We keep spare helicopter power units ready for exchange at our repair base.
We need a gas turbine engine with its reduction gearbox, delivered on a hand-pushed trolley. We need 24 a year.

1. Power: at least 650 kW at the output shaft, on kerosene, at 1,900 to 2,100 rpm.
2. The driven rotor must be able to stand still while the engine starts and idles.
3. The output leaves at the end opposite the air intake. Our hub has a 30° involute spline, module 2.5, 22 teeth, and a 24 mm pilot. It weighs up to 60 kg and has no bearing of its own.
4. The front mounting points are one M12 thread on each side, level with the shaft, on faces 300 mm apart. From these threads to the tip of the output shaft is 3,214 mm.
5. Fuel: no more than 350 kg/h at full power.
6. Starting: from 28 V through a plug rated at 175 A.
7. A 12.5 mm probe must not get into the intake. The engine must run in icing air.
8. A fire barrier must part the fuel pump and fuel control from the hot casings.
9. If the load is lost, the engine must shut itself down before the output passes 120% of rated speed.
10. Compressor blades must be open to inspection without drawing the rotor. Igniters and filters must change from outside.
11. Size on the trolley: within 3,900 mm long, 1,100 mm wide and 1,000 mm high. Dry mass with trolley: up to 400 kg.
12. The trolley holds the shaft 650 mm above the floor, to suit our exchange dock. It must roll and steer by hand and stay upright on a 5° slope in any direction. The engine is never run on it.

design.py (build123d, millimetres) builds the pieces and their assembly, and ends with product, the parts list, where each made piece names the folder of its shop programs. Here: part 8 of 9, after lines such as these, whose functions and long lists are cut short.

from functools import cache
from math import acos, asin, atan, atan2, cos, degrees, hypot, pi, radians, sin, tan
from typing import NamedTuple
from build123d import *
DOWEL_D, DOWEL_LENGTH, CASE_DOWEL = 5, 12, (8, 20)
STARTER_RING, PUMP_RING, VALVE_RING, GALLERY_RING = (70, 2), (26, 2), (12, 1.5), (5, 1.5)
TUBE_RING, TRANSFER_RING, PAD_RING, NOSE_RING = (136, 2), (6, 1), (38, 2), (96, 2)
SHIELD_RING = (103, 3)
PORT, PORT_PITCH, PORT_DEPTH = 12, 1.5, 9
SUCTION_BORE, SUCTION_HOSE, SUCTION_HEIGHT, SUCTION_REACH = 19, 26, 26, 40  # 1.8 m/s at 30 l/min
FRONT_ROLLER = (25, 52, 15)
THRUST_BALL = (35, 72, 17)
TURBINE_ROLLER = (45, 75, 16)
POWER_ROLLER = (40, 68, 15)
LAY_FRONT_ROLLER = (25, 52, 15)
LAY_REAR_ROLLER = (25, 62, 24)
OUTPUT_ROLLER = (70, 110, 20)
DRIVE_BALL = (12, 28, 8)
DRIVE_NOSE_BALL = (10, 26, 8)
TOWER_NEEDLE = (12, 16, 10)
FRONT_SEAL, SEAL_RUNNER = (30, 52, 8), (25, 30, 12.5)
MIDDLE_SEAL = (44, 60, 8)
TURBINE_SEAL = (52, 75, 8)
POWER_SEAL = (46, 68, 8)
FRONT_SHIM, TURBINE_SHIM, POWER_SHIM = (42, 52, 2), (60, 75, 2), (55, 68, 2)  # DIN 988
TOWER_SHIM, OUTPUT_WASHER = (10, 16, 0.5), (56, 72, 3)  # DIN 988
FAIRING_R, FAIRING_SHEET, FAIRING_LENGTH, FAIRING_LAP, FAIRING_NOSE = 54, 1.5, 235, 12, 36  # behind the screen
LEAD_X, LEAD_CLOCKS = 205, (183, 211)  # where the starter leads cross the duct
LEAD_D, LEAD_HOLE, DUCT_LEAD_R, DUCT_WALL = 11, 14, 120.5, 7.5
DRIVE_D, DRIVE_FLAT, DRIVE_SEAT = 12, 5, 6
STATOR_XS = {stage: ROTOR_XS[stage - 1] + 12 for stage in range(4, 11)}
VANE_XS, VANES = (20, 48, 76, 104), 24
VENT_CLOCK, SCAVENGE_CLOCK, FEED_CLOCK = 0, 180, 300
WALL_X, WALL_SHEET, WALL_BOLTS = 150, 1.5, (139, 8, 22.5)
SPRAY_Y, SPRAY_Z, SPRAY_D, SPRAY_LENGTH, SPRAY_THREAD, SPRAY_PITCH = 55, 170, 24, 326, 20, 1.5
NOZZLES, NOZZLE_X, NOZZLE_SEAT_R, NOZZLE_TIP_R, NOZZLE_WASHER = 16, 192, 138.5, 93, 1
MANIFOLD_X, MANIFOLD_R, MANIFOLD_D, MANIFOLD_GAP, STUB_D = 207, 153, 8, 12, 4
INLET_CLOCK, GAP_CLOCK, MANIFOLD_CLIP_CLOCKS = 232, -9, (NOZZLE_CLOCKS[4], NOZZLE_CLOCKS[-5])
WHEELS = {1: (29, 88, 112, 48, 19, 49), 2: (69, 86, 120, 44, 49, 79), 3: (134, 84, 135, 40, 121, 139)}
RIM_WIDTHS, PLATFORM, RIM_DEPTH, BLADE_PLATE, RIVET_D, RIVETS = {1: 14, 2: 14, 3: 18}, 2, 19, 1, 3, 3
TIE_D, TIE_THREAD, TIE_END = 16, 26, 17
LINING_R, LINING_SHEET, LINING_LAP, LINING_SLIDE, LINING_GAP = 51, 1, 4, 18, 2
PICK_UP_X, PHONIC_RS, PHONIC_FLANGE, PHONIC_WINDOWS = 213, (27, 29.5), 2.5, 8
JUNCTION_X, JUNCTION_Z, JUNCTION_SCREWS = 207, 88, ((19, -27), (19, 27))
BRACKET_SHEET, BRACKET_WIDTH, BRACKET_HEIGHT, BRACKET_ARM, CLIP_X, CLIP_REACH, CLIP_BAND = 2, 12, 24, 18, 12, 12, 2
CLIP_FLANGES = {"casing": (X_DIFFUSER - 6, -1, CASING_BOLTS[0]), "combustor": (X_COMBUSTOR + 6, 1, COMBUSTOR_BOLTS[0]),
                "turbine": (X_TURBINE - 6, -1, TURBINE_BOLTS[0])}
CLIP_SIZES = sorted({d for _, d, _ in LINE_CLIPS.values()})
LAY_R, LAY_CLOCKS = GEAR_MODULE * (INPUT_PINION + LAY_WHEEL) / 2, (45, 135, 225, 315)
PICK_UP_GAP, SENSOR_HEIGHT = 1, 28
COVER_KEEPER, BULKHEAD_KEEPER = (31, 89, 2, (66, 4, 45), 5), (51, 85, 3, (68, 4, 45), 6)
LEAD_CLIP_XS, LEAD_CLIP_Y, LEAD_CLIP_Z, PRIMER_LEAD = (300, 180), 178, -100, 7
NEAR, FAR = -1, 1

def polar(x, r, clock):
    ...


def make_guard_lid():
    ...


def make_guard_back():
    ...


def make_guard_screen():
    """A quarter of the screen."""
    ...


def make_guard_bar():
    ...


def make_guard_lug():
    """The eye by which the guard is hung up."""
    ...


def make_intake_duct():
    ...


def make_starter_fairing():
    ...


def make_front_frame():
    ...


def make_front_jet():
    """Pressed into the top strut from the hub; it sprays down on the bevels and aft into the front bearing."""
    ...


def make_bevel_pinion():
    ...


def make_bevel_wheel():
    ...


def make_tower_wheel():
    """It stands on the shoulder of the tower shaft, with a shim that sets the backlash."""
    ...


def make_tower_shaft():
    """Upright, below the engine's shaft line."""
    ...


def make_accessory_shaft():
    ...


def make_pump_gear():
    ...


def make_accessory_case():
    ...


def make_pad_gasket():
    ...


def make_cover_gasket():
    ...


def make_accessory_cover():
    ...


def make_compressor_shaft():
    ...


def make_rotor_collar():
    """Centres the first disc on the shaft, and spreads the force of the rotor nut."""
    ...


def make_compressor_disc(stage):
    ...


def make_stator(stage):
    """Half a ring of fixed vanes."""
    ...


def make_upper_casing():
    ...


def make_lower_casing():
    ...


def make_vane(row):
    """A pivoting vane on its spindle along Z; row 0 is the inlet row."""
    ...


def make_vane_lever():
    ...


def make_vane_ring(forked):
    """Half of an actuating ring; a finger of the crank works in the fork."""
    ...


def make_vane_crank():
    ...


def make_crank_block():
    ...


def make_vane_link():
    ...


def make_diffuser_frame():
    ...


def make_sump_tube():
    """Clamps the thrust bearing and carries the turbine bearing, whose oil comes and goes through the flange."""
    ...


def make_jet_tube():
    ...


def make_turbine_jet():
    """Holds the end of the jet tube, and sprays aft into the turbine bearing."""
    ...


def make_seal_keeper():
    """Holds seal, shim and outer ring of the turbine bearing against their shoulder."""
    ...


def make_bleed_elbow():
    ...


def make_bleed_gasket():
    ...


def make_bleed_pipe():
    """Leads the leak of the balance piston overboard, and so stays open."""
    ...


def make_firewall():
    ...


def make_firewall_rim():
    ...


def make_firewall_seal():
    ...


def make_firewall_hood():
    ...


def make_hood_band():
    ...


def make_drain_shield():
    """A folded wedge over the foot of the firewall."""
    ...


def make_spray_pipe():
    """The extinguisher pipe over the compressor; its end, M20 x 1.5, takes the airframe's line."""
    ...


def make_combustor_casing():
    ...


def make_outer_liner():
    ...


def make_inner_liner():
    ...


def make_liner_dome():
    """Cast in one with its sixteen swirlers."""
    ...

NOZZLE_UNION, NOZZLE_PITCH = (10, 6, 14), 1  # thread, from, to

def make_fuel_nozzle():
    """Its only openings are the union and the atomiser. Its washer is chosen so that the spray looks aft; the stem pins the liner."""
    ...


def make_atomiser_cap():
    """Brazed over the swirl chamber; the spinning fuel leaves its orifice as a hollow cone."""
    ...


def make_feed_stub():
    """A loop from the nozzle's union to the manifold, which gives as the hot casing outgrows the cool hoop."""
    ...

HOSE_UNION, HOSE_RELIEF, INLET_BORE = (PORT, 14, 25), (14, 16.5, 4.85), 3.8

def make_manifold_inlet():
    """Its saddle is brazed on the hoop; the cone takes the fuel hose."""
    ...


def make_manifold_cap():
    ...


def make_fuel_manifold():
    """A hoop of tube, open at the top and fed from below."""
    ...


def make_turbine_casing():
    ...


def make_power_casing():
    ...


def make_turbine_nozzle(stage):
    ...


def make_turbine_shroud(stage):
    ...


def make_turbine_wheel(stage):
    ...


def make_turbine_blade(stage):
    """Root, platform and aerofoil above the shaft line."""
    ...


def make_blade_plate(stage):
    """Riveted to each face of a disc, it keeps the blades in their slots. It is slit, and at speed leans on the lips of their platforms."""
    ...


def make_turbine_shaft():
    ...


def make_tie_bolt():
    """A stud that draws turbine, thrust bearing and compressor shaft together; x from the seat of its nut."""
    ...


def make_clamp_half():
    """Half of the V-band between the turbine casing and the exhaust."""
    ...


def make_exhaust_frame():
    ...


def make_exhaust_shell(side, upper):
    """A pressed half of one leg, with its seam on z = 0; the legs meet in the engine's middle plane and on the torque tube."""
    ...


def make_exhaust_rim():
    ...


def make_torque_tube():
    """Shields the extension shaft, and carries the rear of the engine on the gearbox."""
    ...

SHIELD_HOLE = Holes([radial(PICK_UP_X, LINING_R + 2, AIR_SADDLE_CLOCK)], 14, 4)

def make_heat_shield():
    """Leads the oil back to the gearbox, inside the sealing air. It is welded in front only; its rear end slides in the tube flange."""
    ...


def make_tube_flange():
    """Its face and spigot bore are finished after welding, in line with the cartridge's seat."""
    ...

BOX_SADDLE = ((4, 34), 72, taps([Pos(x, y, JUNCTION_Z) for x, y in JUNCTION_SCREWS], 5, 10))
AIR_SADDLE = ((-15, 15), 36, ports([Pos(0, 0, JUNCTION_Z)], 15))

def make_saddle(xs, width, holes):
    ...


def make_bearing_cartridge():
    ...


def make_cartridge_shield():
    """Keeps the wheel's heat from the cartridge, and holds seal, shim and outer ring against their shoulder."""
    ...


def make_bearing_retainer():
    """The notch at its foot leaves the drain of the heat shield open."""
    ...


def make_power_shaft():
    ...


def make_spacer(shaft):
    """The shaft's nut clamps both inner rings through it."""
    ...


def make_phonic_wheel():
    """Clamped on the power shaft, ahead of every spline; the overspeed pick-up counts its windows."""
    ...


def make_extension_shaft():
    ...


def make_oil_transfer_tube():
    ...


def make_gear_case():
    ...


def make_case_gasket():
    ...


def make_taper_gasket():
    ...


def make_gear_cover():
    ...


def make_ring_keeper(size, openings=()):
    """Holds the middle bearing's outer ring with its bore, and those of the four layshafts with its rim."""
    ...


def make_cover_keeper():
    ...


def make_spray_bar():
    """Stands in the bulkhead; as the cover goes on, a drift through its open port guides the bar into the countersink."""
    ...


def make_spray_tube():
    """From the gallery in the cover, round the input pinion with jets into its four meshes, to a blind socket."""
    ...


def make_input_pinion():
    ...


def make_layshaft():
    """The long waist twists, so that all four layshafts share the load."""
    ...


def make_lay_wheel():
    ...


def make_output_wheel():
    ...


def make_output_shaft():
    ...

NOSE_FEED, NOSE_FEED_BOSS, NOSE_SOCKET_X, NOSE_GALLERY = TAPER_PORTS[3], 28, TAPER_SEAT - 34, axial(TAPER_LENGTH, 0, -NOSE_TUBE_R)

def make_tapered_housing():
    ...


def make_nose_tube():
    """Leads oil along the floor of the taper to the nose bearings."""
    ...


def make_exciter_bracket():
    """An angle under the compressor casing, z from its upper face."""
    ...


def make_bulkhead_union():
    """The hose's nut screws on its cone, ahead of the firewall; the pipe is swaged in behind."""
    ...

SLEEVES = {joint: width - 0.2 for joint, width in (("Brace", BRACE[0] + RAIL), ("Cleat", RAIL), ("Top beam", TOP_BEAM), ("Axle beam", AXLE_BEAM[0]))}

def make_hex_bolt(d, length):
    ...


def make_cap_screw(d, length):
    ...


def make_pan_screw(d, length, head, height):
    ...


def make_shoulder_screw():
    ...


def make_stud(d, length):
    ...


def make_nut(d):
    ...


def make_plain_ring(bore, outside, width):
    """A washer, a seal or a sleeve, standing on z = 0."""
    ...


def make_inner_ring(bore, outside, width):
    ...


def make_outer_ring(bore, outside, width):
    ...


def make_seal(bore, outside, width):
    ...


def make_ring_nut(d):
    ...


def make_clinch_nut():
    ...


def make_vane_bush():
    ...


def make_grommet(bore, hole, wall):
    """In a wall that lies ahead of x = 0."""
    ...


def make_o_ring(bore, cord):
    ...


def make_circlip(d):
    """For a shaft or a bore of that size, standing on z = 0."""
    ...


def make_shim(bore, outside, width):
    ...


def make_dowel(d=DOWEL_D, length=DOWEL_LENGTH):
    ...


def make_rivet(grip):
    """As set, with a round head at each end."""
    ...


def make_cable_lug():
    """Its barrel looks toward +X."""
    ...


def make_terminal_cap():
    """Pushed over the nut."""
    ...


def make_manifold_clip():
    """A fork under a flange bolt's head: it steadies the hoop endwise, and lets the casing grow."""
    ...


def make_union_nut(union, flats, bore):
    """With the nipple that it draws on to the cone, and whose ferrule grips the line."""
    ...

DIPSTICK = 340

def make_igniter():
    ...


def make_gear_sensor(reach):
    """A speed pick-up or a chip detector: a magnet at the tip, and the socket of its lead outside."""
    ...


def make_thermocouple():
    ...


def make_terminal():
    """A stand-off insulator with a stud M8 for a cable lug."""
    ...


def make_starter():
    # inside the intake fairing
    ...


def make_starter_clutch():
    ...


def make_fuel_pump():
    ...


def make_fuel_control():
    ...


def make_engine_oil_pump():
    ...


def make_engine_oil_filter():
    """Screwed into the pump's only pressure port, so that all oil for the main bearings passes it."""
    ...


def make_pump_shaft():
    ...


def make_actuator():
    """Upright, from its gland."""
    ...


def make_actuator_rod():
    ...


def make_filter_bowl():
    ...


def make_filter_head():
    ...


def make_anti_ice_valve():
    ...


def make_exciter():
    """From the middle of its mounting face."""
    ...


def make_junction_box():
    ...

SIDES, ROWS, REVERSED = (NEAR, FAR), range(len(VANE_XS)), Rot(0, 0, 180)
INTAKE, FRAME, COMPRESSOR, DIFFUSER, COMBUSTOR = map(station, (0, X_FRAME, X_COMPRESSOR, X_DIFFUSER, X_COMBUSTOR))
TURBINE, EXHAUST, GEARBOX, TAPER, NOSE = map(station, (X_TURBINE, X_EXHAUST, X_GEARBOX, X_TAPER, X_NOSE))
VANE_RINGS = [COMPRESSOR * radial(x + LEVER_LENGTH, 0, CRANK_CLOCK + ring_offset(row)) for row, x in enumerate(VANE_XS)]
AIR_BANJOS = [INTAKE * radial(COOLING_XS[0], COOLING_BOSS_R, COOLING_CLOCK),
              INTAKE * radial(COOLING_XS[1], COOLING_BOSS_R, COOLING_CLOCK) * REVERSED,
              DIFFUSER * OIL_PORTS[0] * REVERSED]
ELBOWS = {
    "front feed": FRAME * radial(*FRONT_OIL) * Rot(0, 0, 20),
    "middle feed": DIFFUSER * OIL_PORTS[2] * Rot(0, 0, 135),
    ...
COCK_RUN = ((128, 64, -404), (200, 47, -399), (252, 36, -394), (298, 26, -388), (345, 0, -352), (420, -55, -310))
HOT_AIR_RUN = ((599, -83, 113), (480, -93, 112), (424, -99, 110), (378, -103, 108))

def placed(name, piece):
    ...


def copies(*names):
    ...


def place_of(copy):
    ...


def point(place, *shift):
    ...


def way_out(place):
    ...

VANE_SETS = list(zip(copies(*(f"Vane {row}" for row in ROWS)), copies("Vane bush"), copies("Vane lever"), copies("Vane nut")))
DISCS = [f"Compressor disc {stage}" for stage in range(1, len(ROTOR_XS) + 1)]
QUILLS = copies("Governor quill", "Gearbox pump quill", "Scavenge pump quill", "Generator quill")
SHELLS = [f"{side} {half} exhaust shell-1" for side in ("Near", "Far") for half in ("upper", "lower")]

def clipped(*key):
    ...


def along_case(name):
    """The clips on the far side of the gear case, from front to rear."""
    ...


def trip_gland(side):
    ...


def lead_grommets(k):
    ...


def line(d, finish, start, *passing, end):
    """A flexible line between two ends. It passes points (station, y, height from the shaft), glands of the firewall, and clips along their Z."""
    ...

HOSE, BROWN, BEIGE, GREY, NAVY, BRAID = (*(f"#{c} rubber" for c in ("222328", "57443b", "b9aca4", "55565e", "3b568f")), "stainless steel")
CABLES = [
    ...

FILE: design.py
    # air: anti-icing, the airframe's offtake, the delivery pressure for the fuel control, and the torque tube's sealing air
    line(12, HOSE, "hot air", *HOT_AIR_RUN, end="anti-ice air"),
    line(20, BEIGE, "service air", (714, -200, -89), (712, -199, -202), (688, -190, -288), end="air offtake"),
    line(6, BRAID, "sensing air", (675, -124, -136), (637, -62, -151), end="control air"),
    line(8, BRAID, "sealing air", (1050, 128, -115), (1190, 90, -145), (1270, 65, -145), (1385, 35, -110), end="tube air"),
    # the fuel control senses the inlet temperature by a capillary, and the vanes by a flexible shaft
    line(7, HOSE, "bulb", (331, -110, 95), (420, -108, 92), (520, -92, 85), (589, -101, 66), (608, -130, 0), (608, -108, -81), end="control bulb"),
    line(8, GREY, "crank", (570, -124, 66), (618, -135, 10), (622, -128, -75), end="vane feedback"),
    # engine oil: cooled oil from the tank, pump, filter, sumps and relief valve; scavenge through the chip detector to the tank
    line(12, HOSE, "tank engine outlet", (1418, 105, -302), (1384, 137, -251), (1289, 112, -204), (1150, 85, -199), clipped("suction", "turbine"),
         "suction", (700, 75, -166), (600, 111, -224), (487, 140, -258), end="tank suction"),
    line(9, GREY, "front oil", (505, 122, -85), (560, 128, 20), (520, 75, 110), (420, 32, 137), end="front feed"),
    line(9, BROWN, "middle oil", (488, 154, -150), (590, 145, -30), end="middle feed"),
    line(9, HOSE, "relief oil", (628, 7, -196), (660, -84, -162), (690, -125, -84), end="wall oil"),
    line(10, HOSE, "front scavenge", (349, 153, -274), end="front suction"),
    line(10, HOSE, "middle scavenge", (550, 99, -184), (441, 158, -213), end="middle suction"),
    line(10, HOSE, "scavenge out", (435, 151, -139), (560, 160, -189), (672, 100, -251), (691, 30, -335), (656, -47, -374), (606, -106, -336),
         (577, -140, -243), (591, -138, -167), (642, -123, -114), (707, -131, -98), end="wall scavenge"),
    line(5, BRAID, "relief spill", end="check valve in"),
    line(6, BRAID, "relief gauge", end="gauge oil"),
    line(12, HOSE, "check valve out", (1160, 16, -188), (1260, 32, -165), end="tank engine return"),
    # gearbox oil: tank, pump, filter, then gallery, both spray bars and the nose bearings; their jets take 27 l/min at 4 bar
    line(SUCTION_HOSE, HOSE, "tank gear outlet", (1614, -66, -339), (1666, -75, -287), end="gear oil in"),
    line(16, HOSE, "gear oil out", (1500, -82, -68), (1440, -88, 0), (1433, -69, 108), (1459, -60, 183), (1524, -56, 216),
         (1615, -48, 210), end="oil filter in"),
    line(16, HOSE, "oil filter out", end="gear feed"),
    line(12, HOSE, "bar supply", end="upper bar"),
    line(10, HOSE, "bar link", (1702, 48, 50), (1700, 68, 0), (1702, 48, -50), end="lower bar"),
    line(8, HOSE, "nose supply", (1708, 80, -145), (1702, 176, -118), (1738, 214, -112), (1800, 205, -112), *along_case("nose"), (2110, 172, -122),
         (2230, 86, -138), end="nose feed"),
    # the scavenge pump returns it through the cooler, and the case breathes through the tank
    line(SUCTION_HOSE, HOSE, "gear scavenge", (1665, 61, -258), end="gear return in"),
    line(16, HOSE, "gear return out", (1542, 50, -102), (1490, 8, -130), (1400, 11, -146), (1347, 28, -154), (1291, 50, -209), end="cooler oil in"),
    line(14, HOSE, "cooler oil out", (1315, -89, -199), (1351, -71, -154), end="tank gear return"),
    line(8, HOSE, "gear vent", (1615, 122, -30), (1575, 105, -115), (1560, 20, -145), (1515, -32, -145), end="tank vent"),
    # before a start the priming pump draws from the tank and fills the same lines
    line(12, HOSE, "tank primer outlet", (1560, 75, -335), (1620, 115, -275), (1655, 132, -175), (1696, 196, -130), (1746, 218, -126),
         (1800, 208, -126), *along_case("suction"), (2110, 176, -138), (2168, 100, -160), end="primer suction"),
    line(7, HOSE, "primer oil", end="nose primer"),
    # starter, fuel cock, ignition and anti-icing
    line(LEAD_D, NAVY, "battery plus", (123, 65, -375), (195, 56, -305), end="plus down"),
    line(LEAD_D, NAVY, "battery minus", (141, 104, -386), (201, 86, -310), end="minus down"),
    line(LEAD_D, HOSE, "plus up", *lead_grommets(0), end="starter plus"),
    line(LEAD_D, HOSE, "minus up", *lead_grommets(1), end="starter minus"),
    line(6, BROWN, "battery pilot", *COCK_RUN, (520, -35, -285), (640, 60, -250), (720, 122, -165), trip_gland(-1), (900, 118, -165),
         (1050, 85, -222), (1190, 50, -235), end="trip contact in"),
    line(6, BROWN, "trip contact out", (1185, 38, -226), (1050, 80, -214), (900, 118, -158), trip_gland(1), (720, 120, -157), (640, 52, -244),
         (560, -25, -272), (505, -75, -280), end="fuel cock"),
    line(8, BRAID, "near spark", (621, -103, -101), (687, -130, -19), (731, -158, 53), "near igniter", (830, -159, 45), end="near igniter"),
    line(8, BRAID, "far spark", (656, -76, -97), (723, 21, -143), (723, 128, -60), (732, 160, 45), "far igniter", (832, 155, 51), end="far igniter"),
    line(7, HOSE, "anti-ice coil", (428, -74, 130), (500, -69, 115), (555, -58, 121), clipped("anti-ice", "casing"), (698, -49, 154), "anti-ice",
         clipped("anti-ice", "combustor"), (930, -36, 156), (966, 60, 139), (970, 150, 10), (1020, 140, -130), (1200, 105, -170),
         (1380, 108, -110), (1470, 100, 40), (1530, 43, 166), end="box anti-ice"),
    line(7, GREY, "exciter", (679, -44, -207), (641, 37, -158), (600, 123, -59), (600, 112, 78), (678, 34, 159), "exciter",
         clipped("exciter", "combustor"), (910, 13, 168), (945, 85, 130), (952, 150, 0), (1010, 132, -145), (1200, 96, -178), (1390, 98, -115),
         (1485, 98, 40), (1540, 48, 151), end="box exciter"),
    # sensors, generator and priming pump
    line(4, BRAID, "probe 1", (1147, -35, 159), (1230, -5, 136), end="junction 1"),
    line(4, BRAID, "probe 2", (1125, -70, -143), (1124, 30, -152), (1116, 133, -83), (1116, 160, 20), (1117, 80, 135), (1163, 16, 159),
         (1251, -15, 132), end="junction 2"),
    line(4, BRAID, "probe 3", (1125, 138, -80), (1126, 160, 20), (1126, 80, 138), (1160, 45, 154), (1240, 20, 135), end="junction 3"),
    line(4, BRAID, "probe 4", (1147, 36, 161), (1230, 10, 138), end="junction 4"),
    line(13, GREY, "junction out", (1434, -20, 110), (1525, -123, 108), (1637, -145, 120), (1700, -122, 191), (1718, -64, 206), end="box probes"),
    line(5, HOSE, "transmitter", end="trip pressure"),
    line(5, HOSE, "chip detector", (1136, -48, -267), end="trip chips"),
    line(5, HOSE, "speed", end="trip speed"),
    line(5, HOSE, "gear chips", (1520, -25, -125), (1460, -20, -110), (1370, -30, -127), end="trip gear chips"),
    line(7, HOSE, "trip out", (1341, 0, -156), (1403, 71, -86), (1440, 87, 0), (1470, 50, 105), (1540, 20, 160), end="box trip"),
    line(8, HOSE, "generator", (1674, 136, 156), end="box generator"),
    line(PRIMER_LEAD, HOSE, "primer motor", (2170, 120, -130), (2110, 182, -105), *reversed(along_case("motor")),
         (1800, 209, -80), (1720, 210, -75), (1640, 137, -35), (1588, 125, 60), (1560, 93, 153), end="box pump"),
]


# ================================================================ Order of assembly
REAR, FRONT, ABOVE, BELOW, VIEWER, BEHIND = (1, 0, 0), (-1, 0, 0), (0, 0, 1), (0, 0, -1), (0, -1, 0), (0, 1, 0)


def put(what, way=None, travel=None, **more):
    step = {"put": [what] if isinstance(what, str) else list(what), **more}
    return {**step, "from": list(way), "travel": travel} if way else step


def fit(what, travel):
    """Steps that bring copies in along their own Z; those that come the same way share a step."""
    by_way = {}
    for copy in copies(what) if isinstance(what, str) else what:
        by_way.setdefault(tuple(v * travel / abs(travel) for v in way_out(place_of(copy))), []).append(copy)
    return [put(together, way, abs(travel)) for way, together in by_way.items()]


def singly(what, travel):
    return [step for copy in (copies(what) if isinstance(what, str) else what) for step in fit([copy], travel)]


def round_flange(what, travel):
    """Each bolt comes in toward the shaft, and then along it."""
    return [put(copy, path=[[travel * v for v in way_out(place_of(copy))], [0, *point(INTAKE.inverse() * place_of(copy))[1:]]])
            for copy in (copies(what) if isinstance(what, str) else what)]


def on_flange(flange, name):
    """The brackets of one flange, or their bolts."""
    return [copy for copy in copies(name) if abs(place_of(copy).position.X - CLIP_FLANGES[flange][0]) <= BRACKET_SHEET + 0.1]


def bearing(name, way, travel, n=1):
    return put([f"{name} inner-{n}", f"{name} outer-{n}"], way, travel)


def group(name, *steps):
    return {"group": name, "steps": list(steps)}


def casing_half(upper):
    name, n = ("Upper casing", 1) if upper else ("Lower casing", 2)
    sets = [s for k, s in enumerate(VANE_SETS) if (k % VANES < VANES // 2) == upper]
    screws = copies("Stator screw")[:len(STATOR_XS)] if upper else copies("Stator screw")[len(STATOR_XS):]
    return group(name.lower(), put(f"{name}-1"), *fit([s[1] for s in sets], 12), *fit([s[0] for s in sets], -20),
                 *fit([f"Stator {stage}-{n}" for stage in STATOR_XS], -115), *fit(screws, 10))


def bladed_wheel(stage):
    blades, rivets = copies(f"Turbine blade {stage}"), copies("Plate rivet", "Power plate rivet")[(stage - 1) * RIVETS:stage * RIVETS]
    return group(f"wheel {stage}", put(f"Turbine wheel {stage}-1"), put(blades[::2], REAR, 20), put(blades[1::2], REAR, 20),
                 put(f"Blade plate {stage}-1", FRONT, 20), put(f"Blade plate {stage}-2", REAR, 20), put(rivets, REAR, 25))


def truss(n, side):
    nodes = [f"{name} node-{n}" for name in ("Head", "Foot", "Upper", "Lower")]
    return [put(copy, side, 60) for copy in (nodes[0], f"Post-{n}", nodes[1], nodes[3], f"Lower strut-{n}", f"Upper strut-{n}", nodes[2])] + [
        put([f"Mount pad-{2 * n - 1}", f"Mount pad-{2 * n}"], REAR, 20)]


BANJOS = dict(zip(ELBOWS, copies("Hose banjo")))
SADDLE_BANJO, TANK_BANJOS = BANJOS["tube air"], [banjo for line, banjo in BANJOS.items() if line.startswith("tank")]
ORDER = [
    # gas generator: middle frame, firewall and rotor
    put("Diffuser frame-1"),
    put("Middle seal-1", REAR, 200), bearing("Rotor thrust bearing", REAR, 200),
    group("turbine jet", put("Jet tube-1"), put("Turbine jet-1", REAR, 10)),
    group("sump tube", put("Sump tube-1"), put("@turbine jet", path=[list(polar(0, -18, FEED_CLOCK)), [310, 0, 0]]), *fit("Sump plug", 8),
          put(copies("Gallery O-ring"), FRONT, 10)),
    put("@sump tube", REAR, 200), *fit("Sump screw", 30),
    group("firewall", put("Firewall-1"), put("Firewall rim-1", REAR, 30), put("Firewall hood-1", FRONT, 20), put("Hood band-1", FRONT, 30),
          put("Drain shield-1", FRONT, 20), put(copies("Bulkhead union"), REAR, 50),
          put("Firewall seal-1", REAR, 30), put(copies("Grommet"), REAR, 30)),
    put("@firewall", FRONT, 200), *fit("Firewall bolt", 15),
    group("compressor rotor", put("Compressor shaft-1"), *(put(disc, FRONT, 380) for disc in reversed(copies(*DISCS))),
          *(put(copy, FRONT, 125) for copy in copies("Rotor collar", "Rotor nut", "Seal runner"))),
    put("@compressor rotor", FRONT, 140),
    group("front frame", put("Front frame-1"), bearing("Front roller", REAR, 60), put("Front shim-1", REAR, 40), put("Front seal-1", REAR, 40),
          put("Front seal circlip-1", REAR, 30), put("Tower needle bearing-1", BELOW, 110), put("Front jet-1", path=[[0, 0, -10], [-70, 0, 0]])),
    put("@front frame", FRONT, 130), put("Front roller circlip-1", FRONT, 80),
    casing_half(True), put("@upper casing", ABOVE, 140), casing_half(False), put("@lower casing", BELOW, 140),
    *singly("Frame bolt", 17), *singly("Split line bolt", 18), *fit("Split line nut", 10), *round_flange("Casing bolt", 13),
    *fit(on_flange("casing", "Line bracket"), 20), *round_flange(on_flange("casing", "Bracket bolt"), 34),
    # variable vanes
    *fit("Forked vane ring", 120), *fit("Vane ring", 120), *fit("Vane lever", 10), *fit("Vane nut", 8), *fit("Vane ring screw", 20),
    group("vane crank", put("Vane crank-1"), put("Crank block-1", FRONT, 20), put("Crank block-2", REAR, 20)),
    put("@vane crank", way_out(VANE_RINGS[1]), 40), *fit("Crank block screw", 60),
    # accessory drive; a forked dolly in the hub backs the tower wheel while its shaft is pressed home
    put("Bevel pinion-1", FRONT, 80), put("Tower wheel-1", path=[[0, 0, -4], [-70, 0, 0]]), put("Tower shim-1", FRONT, 70),
    group("tower shaft", put("Tower shaft-1"), bearing("Tower bearing", ABOVE, 130), put("Drive circlip-1", ABOVE, 130)), put("@tower shaft", BELOW, 130),
    group("accessory case", put("Accessory case-1"), bearing("Drive front bearing", REAR, 80), *fit("Pad dowel", 10),
          put("Pad gasket-1", ABOVE, 10), put("Cover gasket-1", REAR, 10)),
    put("@accessory case", BELOW, 50), *singly("Accessory case bolt", 17), put("Bevel pinion-2", path=[[0, 0, -15], [70, 0, 0]]),
    group("accessory shaft", put("Accessory shaft-1"), put("Bevel wheel-1", FRONT, 60)), put("@accessory shaft", REAR, 80),
    *(group(pump.lower(), put([f"{pump}-1", f"{pump} shaft-1"]), put(seal, FRONT, 30))
      for pump, seal in zip(("Fuel pump", "Engine oil pump"), copies("Pump O-ring"))),
    group("pumps", put("Accessory cover-1"), bearing("Drive rear bearing", FRONT, 15), put("@fuel pump", REAR, 40), put("@engine oil pump", REAR, 40),
          *singly("Pump screw", 17), put(copies("Pump gear"), FRONT, 20), put(copies("Drive circlip")[1:], FRONT, 10),
          put("Fuel control-1", REAR, 40), *singly("Fuel control bolt", 17)),
    put("@pumps", REAR, 25), *singly("Accessory cover screw", 21), put("Engine oil filter-1", REAR, 12),
    put(["Vane actuator-1", "Actuator rod-1"], VIEWER, 60), *fit("Actuator screw", 22), put("Vane link-1", VIEWER, 30), *fit("Link screw", 12),
    *(put(f"{name} pipe-1", VIEWER, 30) for name in ("Delivery", "Spill", "Closing", "Opening")),
    put("Exciter bracket-1", BELOW, 10), put("Exciter-1", VIEWER, 80), *fit("Exciter screw", 13),
    *fit("Anti-ice O-ring", 10), *fit("Anti-ice valve", 10), *fit("Anti-ice screw", 18), *fit("Inlet sensor", 50),
    # intake
    group("starter", put(["Starter-1", "Starter clutch-1"]), put("Starter O-ring-1", REAR, 30)), put("@starter", FRONT, 40), *fit("Starter screw", 20),
    put("Starter fairing-1", FRONT, 220), *fit("Fairing screw", 10),
    *(put(grommet, polar(0, 1, a), 10) for grommet, a in zip(copies("Fairing grommet"), LEAD_CLOCKS)), put("Intake duct-1", FRONT, 250),
    *(put(grommet, polar(0, 1, a), 15) for grommet, a in zip(copies("Duct grommet"), LEAD_CLOCKS)), *round_flange("Duct bolt", 17),
    group("guard", put("Guard back-1"), *fit("Guard nut", 20), *(put(screen, FRONT, 20) for screen in copies("Guard screen")),
          put("Guard lid-1", FRONT, 20), *fit("Guard bar", 10), put("Guard lug-1", REAR, 10)),
    put("@guard", FRONT, 160), *round_flange("Guard bolt", 13), put(["Fuel filter bowl-1", "Fuel filter head-1"], path=[[-9.5, 0, 0], [0, 0, -120]]),
    *fit("Starter terminal", 12), *singly("Starter lug", 22), *fit("Terminal washer", 22), *fit("Terminal nut", 22), *fit("Terminal cap", 16),
    # combustor and turbines
    group("liner", put("Liner dome-1"), put("Outer liner-1", REAR, 50), put("Inner liner-1", REAR, 160)),
    *(group(nozzle.lower(), put(nozzle), put(cap, REAR, 5)) for nozzle, cap in zip(copies("Fuel nozzle"), copies("Atomiser cap"))),
    put("@liner", REAR, 220), *fit("Nozzle washer", 10), *(put(f"@{nozzle.lower()}", way_out(place_of(nozzle)), 55) for nozzle in copies("Fuel nozzle")),
    group("manifold", put("Fuel manifold-1"), *fit("Manifold inlet", 10), *fit("Manifold cap", 4)), put("@manifold", REAR, 180),
    *fit("Nozzle nut", 12), *fit("Feed stub", 10), *fit("Hose nut", 60),
    put("Combustor casing-1", REAR, 180), *round_flange("Combustor bolt", 13),
    *(put(clip, polar(0, 1, clock), 30) for clip, clock in zip(copies("Manifold clip"), MANIFOLD_CLIP_CLOCKS)),
    *fit(on_flange("combustor", "Line bracket"), 20), *round_flange(on_flange("combustor", "Bracket bolt"), 34),
    group("turbine shaft", put("Turbine shaft-1"), *(put(f"{name}-1", FRONT, 320) for name in ("Seal keeper", "Turbine seal", "Turbine shim")),
          bearing("Turbine roller", FRONT, 320), put("Turbine roller circlip-1", FRONT, 320)),
    put("@turbine shaft", REAR, 340), *fit("Keeper screw", 30), *(bladed_wheel(stage) for stage in WHEELS),
    put("Turbine casing-1", REAR, 20), put("Turbine nozzle 1-1", REAR, 60), put("@wheel 1", REAR, 30), put("Power casing-1", REAR, 40),
    *fit(on_flange("turbine", "Line bracket"), 20), *round_flange("Turbine casing bolt", 58), put("Turbine shroud 1-1", REAR, 140),
    put("Turbine nozzle 2-1", REAR, 120), put("@wheel 2", REAR, 110), *fit("Wheel screw", 150), put("Tie bolt-1", REAR, 450), *fit("Tie nut", 80),
    put("Turbine shroud 2-1", REAR, 100), *fit("Igniter", 32),
    put("Turbine nozzle 3-1", REAR, 80), put("Turbine shroud 3-1", REAR, 40), *fit("Nozzle pin", 18), *fit("Thermocouple", 50),
    # exhaust with the power turbine
    group("cartridge", put("Bearing cartridge-1"), bearing("Power roller", FRONT, 40),
          *(put(f"{name}-1", FRONT, 20) for name in ("Power shim", "Power seal", "Cartridge shield")), put("Power shaft-1", FRONT, 220),
          put("Power spacer-1", REAR, 200), bearing("Power thrust bearing", REAR, 70), put("Transfer O-ring-1", REAR, 10),
          put("Bearing retainer-1", REAR, 55), *fit(copies("Retainer screw")[:4], 18), put("Phonic wheel-1", REAR, 60),
          put("Power shaft nut-1", REAR, 60)),
    group("tube flange", put("Tube flange-1"), put("Shield O-ring-1", FRONT, 15)),
    group("exhaust", put("Exhaust frame-1"), put("Heat shield-1", REAR, 20), put("Shield grommet-1", BELOW, 10),
          put("Torque tube-1", REAR, 400), put("@tube flange", REAR, 30),
          *fit(copies("Box saddle", "Air saddle"), 20), *(put(shell, ABOVE if "upper" in shell else BELOW, 160) for shell in SHELLS),
          *fit("Exhaust rim", 10), put("@cartridge", FRONT, 230), *fit("Cartridge screw", 30), put("@wheel 3", FRONT, 20), *fit("Power wheel screw", 28)),
    put("@exhaust", REAR, 50), *fit("Clamp half", 160), *fit("Clamp screw", 32), *fit("Clamp nut", 12),
    put("Extension shaft-1", REAR, 260), put("Oil transfer tube-1", REAR, 280), *fit("Speed pick-up", 60),
    # engine dressing
    put("Spray pipe-1", path=[[-65, 0, 0], [0, 0, 80]]), *fit("Spray pipe nut", 22),
    group("bleed", put("Bleed elbow-1"), put("Bleed pipe-1", BELOW, 15)),
    *(put(piece, way_out(place_of("Bleed screw-1")), 20) for piece in ("Bleed gasket-1", "@bleed")), *fit("Bleed screw", 13),
    group("cooling air", put("Cooling pipe-1"), put("Pipe lagging-1", FRONT, 100), put("Air banjo-1", FRONT, 10), put("Air banjo-2", REAR, 10)),
    put("@cooling air", way_out(AIR_BANJOS[0]), 15),
    group("breather", put("Breather pipe-1"), put("Air banjo-3", REAR, 10), *fit("Breather", 12)), put("@breather", ABOVE, 12),
    group("oil pipe", put("Oil pipe-1"), put("Oil banjo-1", REAR, 10)),
    *(put(pipe, path=[[9, 0, 0], [0, -150, -80]]) for pipe in ("Scavenge pipe-1", "@oil pipe")),
    group("shelf", put("Valve shelf-1"), put(["Pressure transmitter-1", "Trip unit-1"], BELOW, 10), *fit(copies("Shelf bolt")[3:], 14)),
    put("@shelf", BEHIND, 300), *fit(copies("Shelf bolt")[:2], 14), put("Relief valve-1", BELOW, 12), put("Drain valve-1", path=[[7, 0, 0], [0, 0, -90]]),
    *fit(["Shelf bolt-3"], 13), put("Junction box-1", ABOVE, 60), *fit("Junction box screw", 14),
    # reduction gearbox
    group("gear cover", put("Gear cover-1"), bearing("Power roller", REAR, 20, 2), *(bearing("Lay front roller", REAR, 20, n) for n in range(1, 5)),
          put("Cover keeper-1", REAR, 10), *fit("Cover keeper screw", 14), put("Input pinion-1", REAR, 250), put("Pinion spacer-1", FRONT, 240),
          bearing("Power thrust bearing", FRONT, 70, 2), put(["Transfer O-ring-2", "Tube O-ring-1"], FRONT, 55), put("Bearing retainer-2", FRONT, 55),
          *fit(copies("Retainer screw")[4:], 18), put("Power shaft nut-2", FRONT, 55), put("Spray tube-1", REAR, 50)),
    *(group(f"layshaft {n}", put(f"Layshaft-{n}"), put(f"Lay wheel-{n}", FRONT, 72)) for n in range(1, 5)),
    group("taper", put("Tapered housing-1"), put("Taper gasket-1", FRONT, 10), *fit("Nose gallery screw", 12),
          put("Nose tube-1", path=[[-12, 0, 0], [0, 10, 40], [-1030, 0, 0]],
              turn={"at": point(TAPER * NOSE_FEED, NOSE_SOCKET_X - NOSE_FEED.position.X, 0, -22), "angle": 0.85,
                    "axis": way_out(NOSE_FEED * Rot(90, 0, 0))})),
    group("nose cap", put("Nose cap-1"), put("Output seal-1", FRONT, 80), put("Nose O-ring-1", FRONT, 10)),
    *(group(f"accessory {n}", put([unit, quill]), put(f"Accessory O-ring-{n}", REAR, 20))
      for n, (unit, quill) in enumerate(zip(copies("Governor", "Gearbox oil pump", "Scavenge pump", "Generator"), QUILLS), 1)),
    group("gearbox", put("Gear case-1"), bearing("Output roller", FRONT, 330), *(bearing("Lay rear roller", FRONT, 330, n) for n in range(1, 5)),
          put("Bulkhead keeper-1", FRONT, 310), *fit("Bulkhead keeper screw", 320),
          put("Output shaft-1", REAR, 260), put("Output wheel-1", FRONT, 310), put("Output wheel washer-1", FRONT, 260),
          put("Output wheel nut-1", FRONT, 260), put(copies("Spray bar"), FRONT, 320),
          *(put(f"@layshaft {n}", FRONT, 340) for n in range(1, 5)), *fit("Case dowel", -14), put("Case gasket-1", FRONT, 30),
          put("@gear cover", FRONT, 100), *fit("Gear cover bolt", 27), *fit("Layshaft circlip", 160),
          put("@taper", REAR, 1310), *singly("Taper screw", 26), bearing("Nose roller", REAR, 260), bearing("Nose thrust bearing", REAR, 240),
          put("Nose nut-1", REAR, 220), put("@nose cap", REAR, 220), *fit("Nose screw", 90), *fit("Gallery plug", 10),
          *fit("Side gasket", 10), *fit("Side cover", 10), *fit("Side cover screw", 18),
          *fit("Top gasket", 10), *fit("Top cover", 10), *fit("Top cover bolt", 14), *fit("Lifting eye", 20),
          *singly(copies("Hose tee") + copies("Twin banjo")[1:], 60),
          *(put(f"@accessory {n}", path=[[-15, 0, 0], list(polar(0, 160, a))]) for n, a in enumerate(LAY_CLOCKS, 1)),
          *singly("Accessory bolt", 17), *fit("Priming pump", 10), *fit("Earth stud", 14), *fit("Earth nut", 25),
          *fit("Chip detector", 42), *fit(["Suction elbow-2"], 14)),
    put("@gearbox", REAR, 60), *round_flange("Tube bolt", 26), *singly("Hose union", 10), put("Oil filter-1", path=[[-12, 0, 0], [0, 0, 100]]),
    put("Connector box-1", path=[[-8, 0, 0], [0, 0, 100]]), *singly("Connector box screw", 14),
    # mount, tank and trolley
    group("tank", put("Tank shell-1"), *fit("Tank boss", 10), put("Tank end-1", FRONT, 10), put("Tank tray-1", REAR, 200),
          put("Tank end-2", REAR, 10), *fit("Filler neck", 10), *fit("Wide boss", 10),
          *fit([*TANK_BANJOS, "Twin banjo-1"], 10), *fit(["Suction elbow-1"], 14)),
    group("mount", put("Front bearer-1"), put("Middle strut-1", VIEWER, 30), put("Rear bearer-1", BEHIND, 30), put("Middle strut-2", BEHIND, 30),
          *truss(1, VIEWER), *truss(2, BEHIND), put("@tank", ABOVE, 100), *fit("Tank bolt", 18), *fit("Tank nut", 12),
          put("Oil cooler-1", FRONT, 20), *fit("Cooler bolt", 14)),
    *fit([SADDLE_BANJO], 200), put("@mount", path=[[-20, 0, 0], [0, 0, -400]]), *fit("Mount screw", 46), *fit("Filler cap", DIPSTICK + 5),
    *singly([banjo for banjo in BANJOS.values() if banjo not in (SADDLE_BANJO, *TANK_BANJOS)] + copies("Plug"), 10),
    group("braces", put("Top beam-1"), put("Brace-1", VIEWER, 20), put("Brace-2", BEHIND, 20)),
    group("front stand", put("Front beam-1"), *fit("Beam cap", 10), put(copies("Cleat"), BELOW, 10), put(["Near leg-1", "Far leg-1"], ABOVE, 10),
          put(copies("Leg head"), ABOVE, 10)),
    group("trolley", put("Axle beam-1"), put("Axle plate-1", VIEWER, 10), put("Axle plate-2", BEHIND, 10), put("Axle-1", VIEWER, 660),
          put(copies("Rail"), FRONT, 20), put("@braces", ABOVE, 60), put("@front stand", ABOVE, 40),
          *fit(copies(*(f"{joint} sleeve" for joint in SLEEVES)), 62), *fit("Stand washer", 10),
          *fit("Brace bolt", 82), *fit("Brace nut", 20), *fit("Cleat bolt", 57), *fit("Cleat nut", 14),
          put(["Wheel disc-1", "Tyre-1"], VIEWER, 100), put(["Wheel disc-2", "Tyre-2"], BEHIND, 100), *fit("Axle washer", 28), *fit("Axle nut", 25)),
    put("@trolley", path=[[-36, 0, 0], [0, 0, -450]]),
    *(put(bolt, path=[[-60, 0, 0], [0, 0, 30], [0, 200 * side, 0]]) for bolt, side in zip(copies("Top beam bolt"), SIDES)),
    *fit("Axle beam bolt", 72), *fit("Engine bolt", 32),
    *(step for name in ("Hose band", "Chafe sleeve", "Fuel coupling", "Air coupling", "Drain coupling", "Cock connector", "Battery plug")
      for step in fit(name, -10)),
    *fit(copies(*(f"Line clip {d}" for d in CLIP_SIZES), "Lead clip"), 10), *fit("Clip screw", 8),
    # prop
    group("prop", put("Prop cradle-1"), put("Prop cradle-2", REAR, 10), put("Prop keel-1", ABOVE, 520), put("Prop foot-1", BELOW, 10),
          *fit("Foot screw", 42), put(copies("Castor plate", "Castor fork", "Castor wheel"), BELOW, 10), *fit("Castor screw", 17)),
    put("@prop", BELOW, 80),
    put(copies("Red strap", "Red strap second turn", "Blue strap", "Blue strap second turn"), in_place="threaded"),
    *fit("Red buckle", 10), *fit("Blue buckle", 10), put("Blue strap tail-1", in_place="threaded"),
]


if __name__ == "__main__":
    assembly = Compound(children=[
        *placed("Guard lid", make_guard_lid()),  # Guard lid
        *placed("Guard back", make_guard_back()),  # Guard back
        *placed("Guard screen", make_guard_screen()),  # Guard screen
        *placed("Guard bar", make_guard_bar()),  # Guard bar
        *placed("Guard lug", make_guard_lug()),  # Guard lug
        *placed("Guard nut", make_clinch_nut()),  # Guard nut
        *placed("Guard bolt", make_hex_bolt(5, 12)),  # Guard bolt
        *placed("Intake duct", make_intake_duct()),  # Intake duct
        *placed("Duct bolt", make_hex_bolt(5, 16)),  # Duct bolt
        *placed("Duct grommet", make_grommet(LEAD_D, LEAD_HOLE, DUCT_WALL)),  # Duct grommet
        *placed("Starter fairing", make_starter_fairing()),  # Starter fairing
        *placed("Fairing screw", make_pan_screw(4, 8, 7.6, 2.2)),  # Fairing screw
        *placed("Fairing grommet", make_grommet(LEAD_D, LEAD_HOLE, FAIRING_SHEET + 0.5)),  # Fairing grommet
        *placed("Starter", make_starter()),  # Starter
        *placed("Starter clutch", make_starter_clutch()),  # Starter clutch
        *placed("Starter screw", make_cap_screw(5, 16)),  # Starter screw
        *placed("Starter O-ring", make_o_ring(*STARTER_RING)),  # Starter O-ring
        *placed("Front frame", make_front_frame()),  # Front frame
        *placed("Frame bolt", make_hex_bolt(5, 16)),  # Frame bolt
        *placed("Front roller inner", make_inner_ring(*FRONT_ROLLER)),  # Front roller inner
        *placed("Front roller outer", make_outer_ring(*FRONT_ROLLER)),  # Front roller outer
        *placed("Front seal", make_seal(*FRONT_SEAL)),  # Front seal
        *placed("Seal runner", make_plain_ring(*SEAL_RUNNER)),  # Seal runner
        *placed("Front shim", make_shim(*FRONT_SHIM)),  # Front shim
        *placed("Front seal circlip", make_circlip(FRONT_SEAL[1])),  # Front seal circlip
        *placed("Front roller circlip", make_circlip(FRONT_ROLLER[0])),  # Front roller circlip
        *placed("Front jet", make_front_jet()),  # Front jet
        *placed("Bevel pinion", make_bevel_pinion()),  # Bevel pinion
        *placed("Bevel wheel", make_bevel_wheel()),  # Bevel wheel
        *placed("Tower wheel", make_tower_wheel()),  # Tower wheel
        *placed("Tower shim", make_plain_ring(*TOWER_SHIM)),  # Tower shim
        *placed("Tower shaft", make_tower_shaft()),  # Tower shaft
        *placed("Tower needle bearing", make_seal(*TOWER_NEEDLE)),  # Tower needle bearing
        *placed("Tower bearing inner", make_inner_ring(*DRIVE_BALL)),  # Tower bearing inner

        *placed("Tower bearing outer", make_outer_ring(*DRIVE_BALL)),  # Tower bearing outer
        *placed("Drive circlip", make_circlip(DRIVE_D)),  # Drive circlip
        *placed("Accessory case", make_accessory_case()),  # Accessory case
        *placed("Accessory case bolt", make_hex_bolt(6, 16)),  # Accessory case bolt
        *placed("Pad gasket", make_pad_gasket()),  # Pad gasket
        *placed("Pad dowel", make_dowel()),  # Pad dowel
        *placed("Accessory shaft", make_accessory_shaft()),  # Accessory shaft
        *placed("Drive front bearing inner", make_inner_ring(*DRIVE_NOSE_BALL)),  # Drive front bearing inner
        *placed("Drive front bearing outer", make_outer_ring(*DRIVE_NOSE_BALL)),  # Drive front bearing outer
        *placed("Drive rear bearing inner", make_inner_ring(*DRIVE_BALL)),  # Drive rear bearing inner
        *placed("Drive rear bearing outer", make_outer_ring(*DRIVE_BALL)),  # Drive rear bearing outer
        *placed("Accessory cover", make_accessory_cover()),  # Accessory cover
        *placed("Accessory cover screw", make_cap_screw(5, 20)),  # Accessory cover screw
        *placed("Cover gasket", make_cover_gasket()),  # Cover gasket
        *placed("Pump gear", make_pump_gear()),  # Pump gear
        *placed("Fuel pump", make_fuel_pump()),  # Fuel pump
        *placed("Fuel pump shaft", make_pump_shaft()),  # Fuel pump shaft
        *placed("Engine oil pump", make_engine_oil_pump()),  # Engine oil pump
        *placed("Engine oil filter", make_engine_oil_filter()),  # Engine oil filter
        *placed("Engine oil pump shaft", make_pump_shaft()),  # Engine oil pump shaft
        *placed("Pump screw", make_cap_screw(5, 16)),  # Pump screw
        *placed("Pump O-ring", make_o_ring(*PUMP_RING)),  # Pump O-ring
        *placed("Fuel control", make_fuel_control()),  # Fuel control
        *placed("Fuel control bolt", make_hex_bolt(5, 16)),  # Fuel control bolt
        *placed("Fuel filter bowl", make_filter_bowl()),  # Fuel filter bowl
        *placed("Fuel filter head", make_filter_head()),  # Fuel filter head
        *placed("Starter terminal", make_terminal()),  # Starter terminal
        *placed("Starter lug", make_cable_lug()),  # Starter lug
        *placed("Terminal washer", make_plain_ring(8.4, 16, 1.6)),  # Terminal washer
        *placed("Terminal nut", make_nut(8)),  # Terminal nut
        *placed("Terminal cap", make_terminal_cap()),  # Terminal cap
        *placed("Anti-ice valve", make_anti_ice_valve()),  # Anti-ice valve
        *placed("Anti-ice screw", make_cap_screw(5, 16)),  # Anti-ice screw
        *placed("Anti-ice O-ring", make_o_ring(*VALVE_RING)),  # Anti-ice O-ring
        *placed("Inlet sensor", make_thermocouple()),  # Inlet sensor
        *placed("Compressor shaft", make_compressor_shaft()),  # Compressor shaft
        *placed("Compressor disc 1", make_compressor_disc(1)),  # Compressor disc 1
        *placed("Compressor disc 2", make_compressor_disc(2)),  # Compressor disc 2
        *placed("Compressor disc 3", make_compressor_disc(3)),  # Compressor disc 3
        *placed("Compressor disc 4", make_compressor_disc(4)),  # Compressor disc 4
        *placed("Compressor disc 5", make_compressor_disc(5)),  # Compressor disc 5
        *placed("Compressor disc 6", make_compressor_disc(6)),  # Compressor disc 6
        *placed("Compressor disc 7", make_compressor_disc(7)),  # Compressor disc 7
        *placed("Compressor disc 8", make_compressor_disc(8)),  # Compressor disc 8
        *placed("Compressor disc 9", make_compressor_disc(9)),  # Compressor disc 9
        *placed("Compressor disc 10", make_compressor_disc(10)),  # Compressor disc 10
        *placed("Rotor nut", make_ring_nut(30)),  # Rotor nut
        *placed("Rotor collar", make_rotor_collar()),  # Rotor collar
        *placed("Upper casing", make_upper_casing()),  # Upper casing
        *placed("Lower casing", make_lower_casing()),  # Lower casing
        *placed("Split line bolt", make_hex_bolt(5, 16)),  # Split line bolt
        *placed("Split line nut", make_nut(5)),  # Split line nut
        *placed("Casing bolt", make_hex_bolt(5, 12)),  # Casing bolt
        *placed("Stator 4", make_stator(4)),  # Stator 4
        *placed("Stator 5", make_stator(5)),  # Stator 5
        *placed("Stator 6", make_stator(6)),  # Stator 6
        *placed("Stator 7", make_stator(7)),  # Stator 7
        *placed("Stator 8", make_stator(8)),  # Stator 8
        *placed("Stator 9", make_stator(9)),  # Stator 9
        *placed("Stator 10", make_stator(10)),  # Stator 10
        *placed("Stator screw", make_cap_screw(4, 6)),  # Stator screw
        *placed("Vane 0", make_vane(0)),  # Vane 0
        *placed("Vane 1", make_vane(1)),  # Vane 1
        *placed("Vane 2", make_vane(2)),  # Vane 2
        *placed("Vane 3", make_vane(3)),  # Vane 3
        *placed("Vane bush", make_vane_bush()),  # Vane bush
        *placed("Vane lever", make_vane_lever()),  # Vane lever
        *placed("Vane nut", make_nut(4)),  # Vane nut
        *placed("Forked vane ring", make_vane_ring(True)),  # Forked vane ring
        *placed("Vane ring", make_vane_ring(False)),  # Vane ring
        *placed("Vane ring screw", make_cap_screw(4, 16)),  # Vane ring screw
        *placed("Vane crank", make_vane_crank()),  # Vane crank
        *placed("Crank block", make_crank_block()),  # Crank block
        *placed("Crank block screw", make_cap_screw(5, 16)),  # Crank block screw
        *placed("Vane link", make_vane_link()),  # Vane link
        *placed("Link screw", make_shoulder_screw()),  # Link screw
        *placed("Vane actuator", make_actuator()),  # Vane actuator
        *placed("Actuator rod", make_actuator_rod()),  # Actuator rod
        *placed("Actuator screw", make_cap_screw(6, 20)),  # Actuator screw
        *placed("Exciter bracket", make_exciter_bracket()),  # Exciter bracket
        *placed("Exciter", make_exciter()),  # Exciter
        *placed("Exciter screw", make_cap_screw(6, 12)),  # Exciter screw
        *placed("Diffuser frame", make_diffuser_frame()),  # Diffuser frame
        *placed("Middle seal", make_seal(*MIDDLE_SEAL)),  # Middle seal
        *placed("Rotor thrust bearing inner", make_inner_ring(*THRUST_BALL)),  # Rotor thrust bearing inner
        *placed("Rotor thrust bearing outer", make_outer_ring(*THRUST_BALL)),  # Rotor thrust bearing outer
        *placed("Sump tube", make_sump_tube()),  # Sump tube
        *placed("Sump screw", make_cap_screw(6, 20)),  # Sump screw
        *placed("Sump plug", make_stud(5, 5)),  # Sump plug
        *placed("Gallery O-ring", make_o_ring(*GALLERY_RING)),  # Gallery O-ring
        *placed("Jet tube", make_jet_tube()),  # Jet tube
        *placed("Turbine jet", make_turbine_jet()),  # Turbine jet
        *placed("Bleed elbow", make_bleed_elbow()),  # Bleed elbow
        *placed("Bleed gasket", make_bleed_gasket()),  # Bleed gasket
        *placed("Bleed pipe", make_bleed_pipe()),  # Bleed pipe
        *placed("Bleed screw", make_cap_screw(5, 12)),  # Bleed screw
        *placed("Firewall", make_firewall()),  # Firewall
        *placed("Firewall rim", make_firewall_rim()),  # Firewall rim
        *placed("Firewall seal", make_firewall_seal()),  # Firewall seal
        *placed("Firewall hood", make_firewall_hood()),  # Firewall hood
        *placed("Hood band", make_hood_band()),  # Hood band
        *placed("Drain shield", make_drain_shield()),  # Drain shield
        *placed("Spray pipe", make_spray_pipe()),  # Spray pipe
        *placed("Spray pipe nut", make_nut(SPRAY_THREAD)),  # Spray pipe nut
        *placed("Firewall bolt", make_hex_bolt(5, 8)),  # Firewall bolt
        *placed("Grommet", make_grommet(15, 20, WALL_SHEET)),  # Grommet
        *placed("Bulkhead union", make_bulkhead_union()),  # Bulkhead union
        *placed("Combustor casing", make_combustor_casing()),  # Combustor casing
        *placed("Combustor bolt", make_hex_bolt(5, 12)),  # Combustor bolt
        *placed("Outer liner", make_outer_liner()),  # Outer liner
        *placed("Inner liner", make_inner_liner()),  # Inner liner
        *placed("Liner dome", make_liner_dome()),  # Liner dome
        *placed("Fuel nozzle", make_fuel_nozzle()),  # Fuel nozzle
        *placed("Nozzle washer", make_plain_ring(PORT + 0.2, 16, NOZZLE_WASHER)),  # Nozzle washer
        *placed("Atomiser cap", make_atomiser_cap()),  # Atomiser cap
        *placed("Nozzle nut", make_union_nut(NOZZLE_UNION, 12, STUB_D)),  # Nozzle nut
        *placed("Manifold inlet", make_manifold_inlet()),  # Manifold inlet
        *placed("Hose nut", make_union_nut(HOSE_UNION, 16, 6)),  # Hose nut
        *placed("Manifold clip", make_manifold_clip()),  # Manifold clip
        *placed("Feed stub", make_feed_stub()),  # Feed stub
        *placed("Fuel manifold", make_fuel_manifold()),  # Fuel manifold
        *placed("Manifold cap", make_manifold_cap()),  # Manifold cap
        *placed("Igniter", make_igniter()),  # Igniter
        *placed("Turbine roller inner", make_inner_ring(*TURBINE_ROLLER)),  # Turbine roller inner
        *placed("Turbine roller outer", make_outer_ring(*TURBINE_ROLLER)),  # Turbine roller outer
        *placed("Turbine seal", make_seal(*TURBINE_SEAL)),  # Turbine seal
        *placed("Turbine shim", make_shim(*TURBINE_SHIM)),  # Turbine shim
        *placed("Seal keeper", make_seal_keeper()),  # Seal keeper
        *placed("Keeper screw", make_cap_screw(4, 8)),  # Keeper screw
        *placed("Turbine roller circlip", make_circlip(TURBINE_ROLLER[0])),  # Turbine roller circlip
        *placed("Turbine shaft", make_turbine_shaft()),  # Turbine shaft
        *placed("Tie bolt", make_tie_bolt()),  # Tie bolt
        *placed("Tie nut", make_nut(TIE_D)),  # Tie nut
        *placed("Turbine casing", make_turbine_casing()),  # Turbine casing
        *placed("Power casing", make_power_casing()),  # Power casing
        *placed("Turbine casing bolt", make_hex_bolt(5, 40)),  # Turbine casing bolt
        *placed("Turbine nozzle 1", make_turbine_nozzle(1)),  # Turbine nozzle 1
        *placed("Turbine nozzle 2", make_turbine_nozzle(2)),  # Turbine nozzle 2
        *placed("Turbine nozzle 3", make_turbine_nozzle(3)),  # Turbine nozzle 3
        *placed("Turbine shroud 1", make_turbine_shroud(1)),  # Turbine shroud 1
        *placed("Turbine shroud 2", make_turbine_shroud(2)),  # Turbine shroud 2
        *placed("Turbine shroud 3", make_turbine_shroud(3)),  # Turbine shroud 3
        *placed("Turbine wheel 1", make_turbine_wheel(1)),  # Turbine wheel 1
        *placed("Turbine wheel 2", make_turbine_wheel(2)),  # Turbine wheel 2
        *placed("Turbine wheel 3", make_turbine_wheel(3)),  # Turbine wheel 3
        *placed("Turbine blade 1", make_turbine_blade(1)),  # Turbine blade 1
        *placed("Turbine blade 2", make_turbine_blade(2)),  # Turbine blade 2
        *placed("Turbine blade 3", make_turbine_blade(3)),  # Turbine blade 3
        *placed("Blade plate 1", make_blade_plate(1)),  # Blade plate 1
        *placed("Blade plate 2", make_blade_plate(2)),  # Blade plate 2
        *placed("Blade plate 3", make_blade_plate(3)),  # Blade plate 3
        *placed("Plate rivet", make_rivet(RIM_WIDTHS[1] + 2 * BLADE_PLATE)),  # Plate rivet
        *placed("Power plate rivet", make_rivet(RIM_WIDTHS[3] + 2 * BLADE_PLATE)),  # Power plate rivet
        *placed("Nozzle pin", make_hex_bolt(6, 16)),  # Nozzle pin
        *placed("Wheel screw", make_cap_screw(8, 70)),  # Wheel screw
        *placed("Power wheel screw", make_cap_screw(8, 30)),  # Power wheel screw
        *placed("Thermocouple", make_thermocouple()),  # Thermocouple
        *placed("Clamp half", make_clamp_half()),  # Clamp half
        *placed("Clamp screw", make_cap_screw(6, 30)),  # Clamp screw
        *placed("Clamp nut", make_nut(6)),  # Clamp nut
        *placed("Exhaust frame", make_exhaust_frame()),  # Exhaust frame
        *placed("Near upper exhaust shell", make_exhaust_shell(NEAR, True)),  # Near upper exhaust shell
        *placed("Near lower exhaust shell", make_exhaust_shell(NEAR, False)),  # Near lower exhaust shell
        *placed("Far upper exhaust shell", make_exhaust_shell(FAR, True)),  # Far upper exhaust shell
        *placed("Far lower exhaust shell", make_exhaust_shell(FAR, False)),  # Far lower exhaust shell
        *placed("Exhaust rim", make_exhaust_rim()),  # Exhaust rim
        *placed("Torque tube", make_torque_tube()),  # Torque tube
        *placed("Heat shield", make_heat_shield()),  # Heat shield
        *placed("Shield O-ring", make_o_ring(*SHIELD_RING)),  # Shield O-ring
        *placed("Shield grommet", make_grommet(8, SHIELD_HOLE.d, LINING_SHEET)),  # Shield grommet
        *placed("Tube flange", make_tube_flange()),  # Tube flange
        *placed("Tube O-ring", make_o_ring(*TUBE_RING)),  # Tube O-ring
        *placed("Tube bolt", make_hex_bolt(8, 25)),  # Tube bolt
        *placed("Box saddle", make_saddle(*BOX_SADDLE)),  # Box saddle
        *placed("Air saddle", make_saddle(*AIR_SADDLE)),  # Air saddle
        *placed("Junction box", make_junction_box()),  # Junction box
        *placed("Junction box screw", make_cap_screw(5, 12)),  # Junction box screw
        *placed("Bearing cartridge", make_bearing_cartridge()),  # Bearing cartridge
        *placed("Cartridge screw", make_cap_screw(6, 16)),  # Cartridge screw
        *placed("Cartridge shield", make_cartridge_shield()),  # Cartridge shield
        *placed("Power seal", make_seal(*POWER_SEAL)),  # Power seal
        *placed("Power shim", make_shim(*POWER_SHIM)),  # Power shim
        *placed("Power spacer", make_spacer("Power")),  # Power spacer
        *placed("Pinion spacer", make_spacer("Pinion")),  # Pinion spacer
        *placed("Phonic wheel", make_phonic_wheel()),  # Phonic wheel
        *placed("Power roller inner", make_inner_ring(*POWER_ROLLER)),  # Power roller inner
        *placed("Power roller outer", make_outer_ring(*POWER_ROLLER)),  # Power roller outer
        *placed("Power thrust bearing inner", make_inner_ring(*THRUST_BALL)),  # Power thrust bearing inner
        *placed("Power thrust bearing outer", make_outer_ring(*THRUST_BALL)),  # Power thrust bearing outer
        *placed("Bearing retainer", make_bearing_retainer()),  # Bearing retainer
        *placed("Retainer screw", make_cap_screw(5, 16)),  # Retainer screw
        *placed("Power shaft nut", make_ring_nut(35)),  # Power shaft nut
        *placed("Power shaft", make_power_shaft()),  # Power shaft
        *placed("Extension shaft", make_extension_shaft()),  # Extension shaft
        *placed("Oil transfer tube", make_oil_transfer_tube()),  # Oil transfer tube
        *placed("Transfer O-ring", make_o_ring(*TRANSFER_RING)),  # Transfer O-ring
        *placed("Gear case", make_gear_case()),  # Gear case
        *placed("Gear cover", make_gear_cover()),  # Gear cover
        *placed("Speed pick-up", make_gear_sensor(JUNCTION_Z - PHONIC_RS[1] - PICK_UP_GAP)),  # Speed pick-up
        *placed("Chip detector", make_gear_sensor(40)),  # Chip detector
        *placed("Gear cover bolt", make_hex_bolt(8, 25)),  # Gear cover bolt
        *placed("Case gasket", make_case_gasket()),  # Case gasket
        *placed("Case dowel", make_dowel(*CASE_DOWEL)),  # Case dowel
        *placed("Cover keeper", make_cover_keeper()),  # Cover keeper
        *placed("Cover keeper screw", make_cap_screw(5, 12)),  # Cover keeper screw
        *placed("Bulkhead keeper", make_ring_keeper(BULKHEAD_KEEPER)),  # Bulkhead keeper
        *placed("Bulkhead keeper screw", make_cap_screw(6, 16)),  # Bulkhead keeper screw
        *placed("Spray tube", make_spray_tube()),  # Spray tube
        *placed("Spray bar", make_spray_bar()),  # Spray bar
        *placed("Input pinion", make_input_pinion()),  # Input pinion
        *placed("Layshaft", make_layshaft()),  # Layshaft
        *placed("Lay wheel", make_lay_wheel()),  # Lay wheel
        *placed("Layshaft circlip", make_circlip(LAY_FRONT_ROLLER[0])),  # Layshaft circlip
        *placed("Lay front roller inner", make_inner_ring(*LAY_FRONT_ROLLER)),  # Lay front roller inner
        *placed("Lay front roller outer", make_outer_ring(*LAY_FRONT_ROLLER)),  # Lay front roller outer
        *placed("Lay rear roller inner", make_inner_ring(*LAY_REAR_ROLLER)),  # Lay rear roller inner
        *placed("Lay rear roller outer", make_outer_ring(*LAY_REAR_ROLLER)),  # Lay rear roller outer
        *placed("Output wheel", make_output_wheel()),  # Output wheel
        *placed("Output wheel washer", make_plain_ring(*OUTPUT_WASHER)),  # Output wheel washer
        *placed("Output wheel nut", make_ring_nut(55)),  # Output wheel nut
        *placed("Output shaft", make_output_shaft()),  # Output shaft
        *placed("Output roller inner", make_inner_ring(*OUTPUT_ROLLER)),  # Output roller inner
        *placed("Output roller outer", make_outer_ring(*OUTPUT_ROLLER)),  # Output roller outer
        *placed("Tapered housing", make_tapered_housing()),  # Tapered housing
        *placed("Taper screw", make_cap_screw(8, 25)),  # Taper screw
        *placed("Taper gasket", make_taper_gasket()),  # Taper gasket
        *placed("Nose tube", make_nose_tube()),  # Nose tube
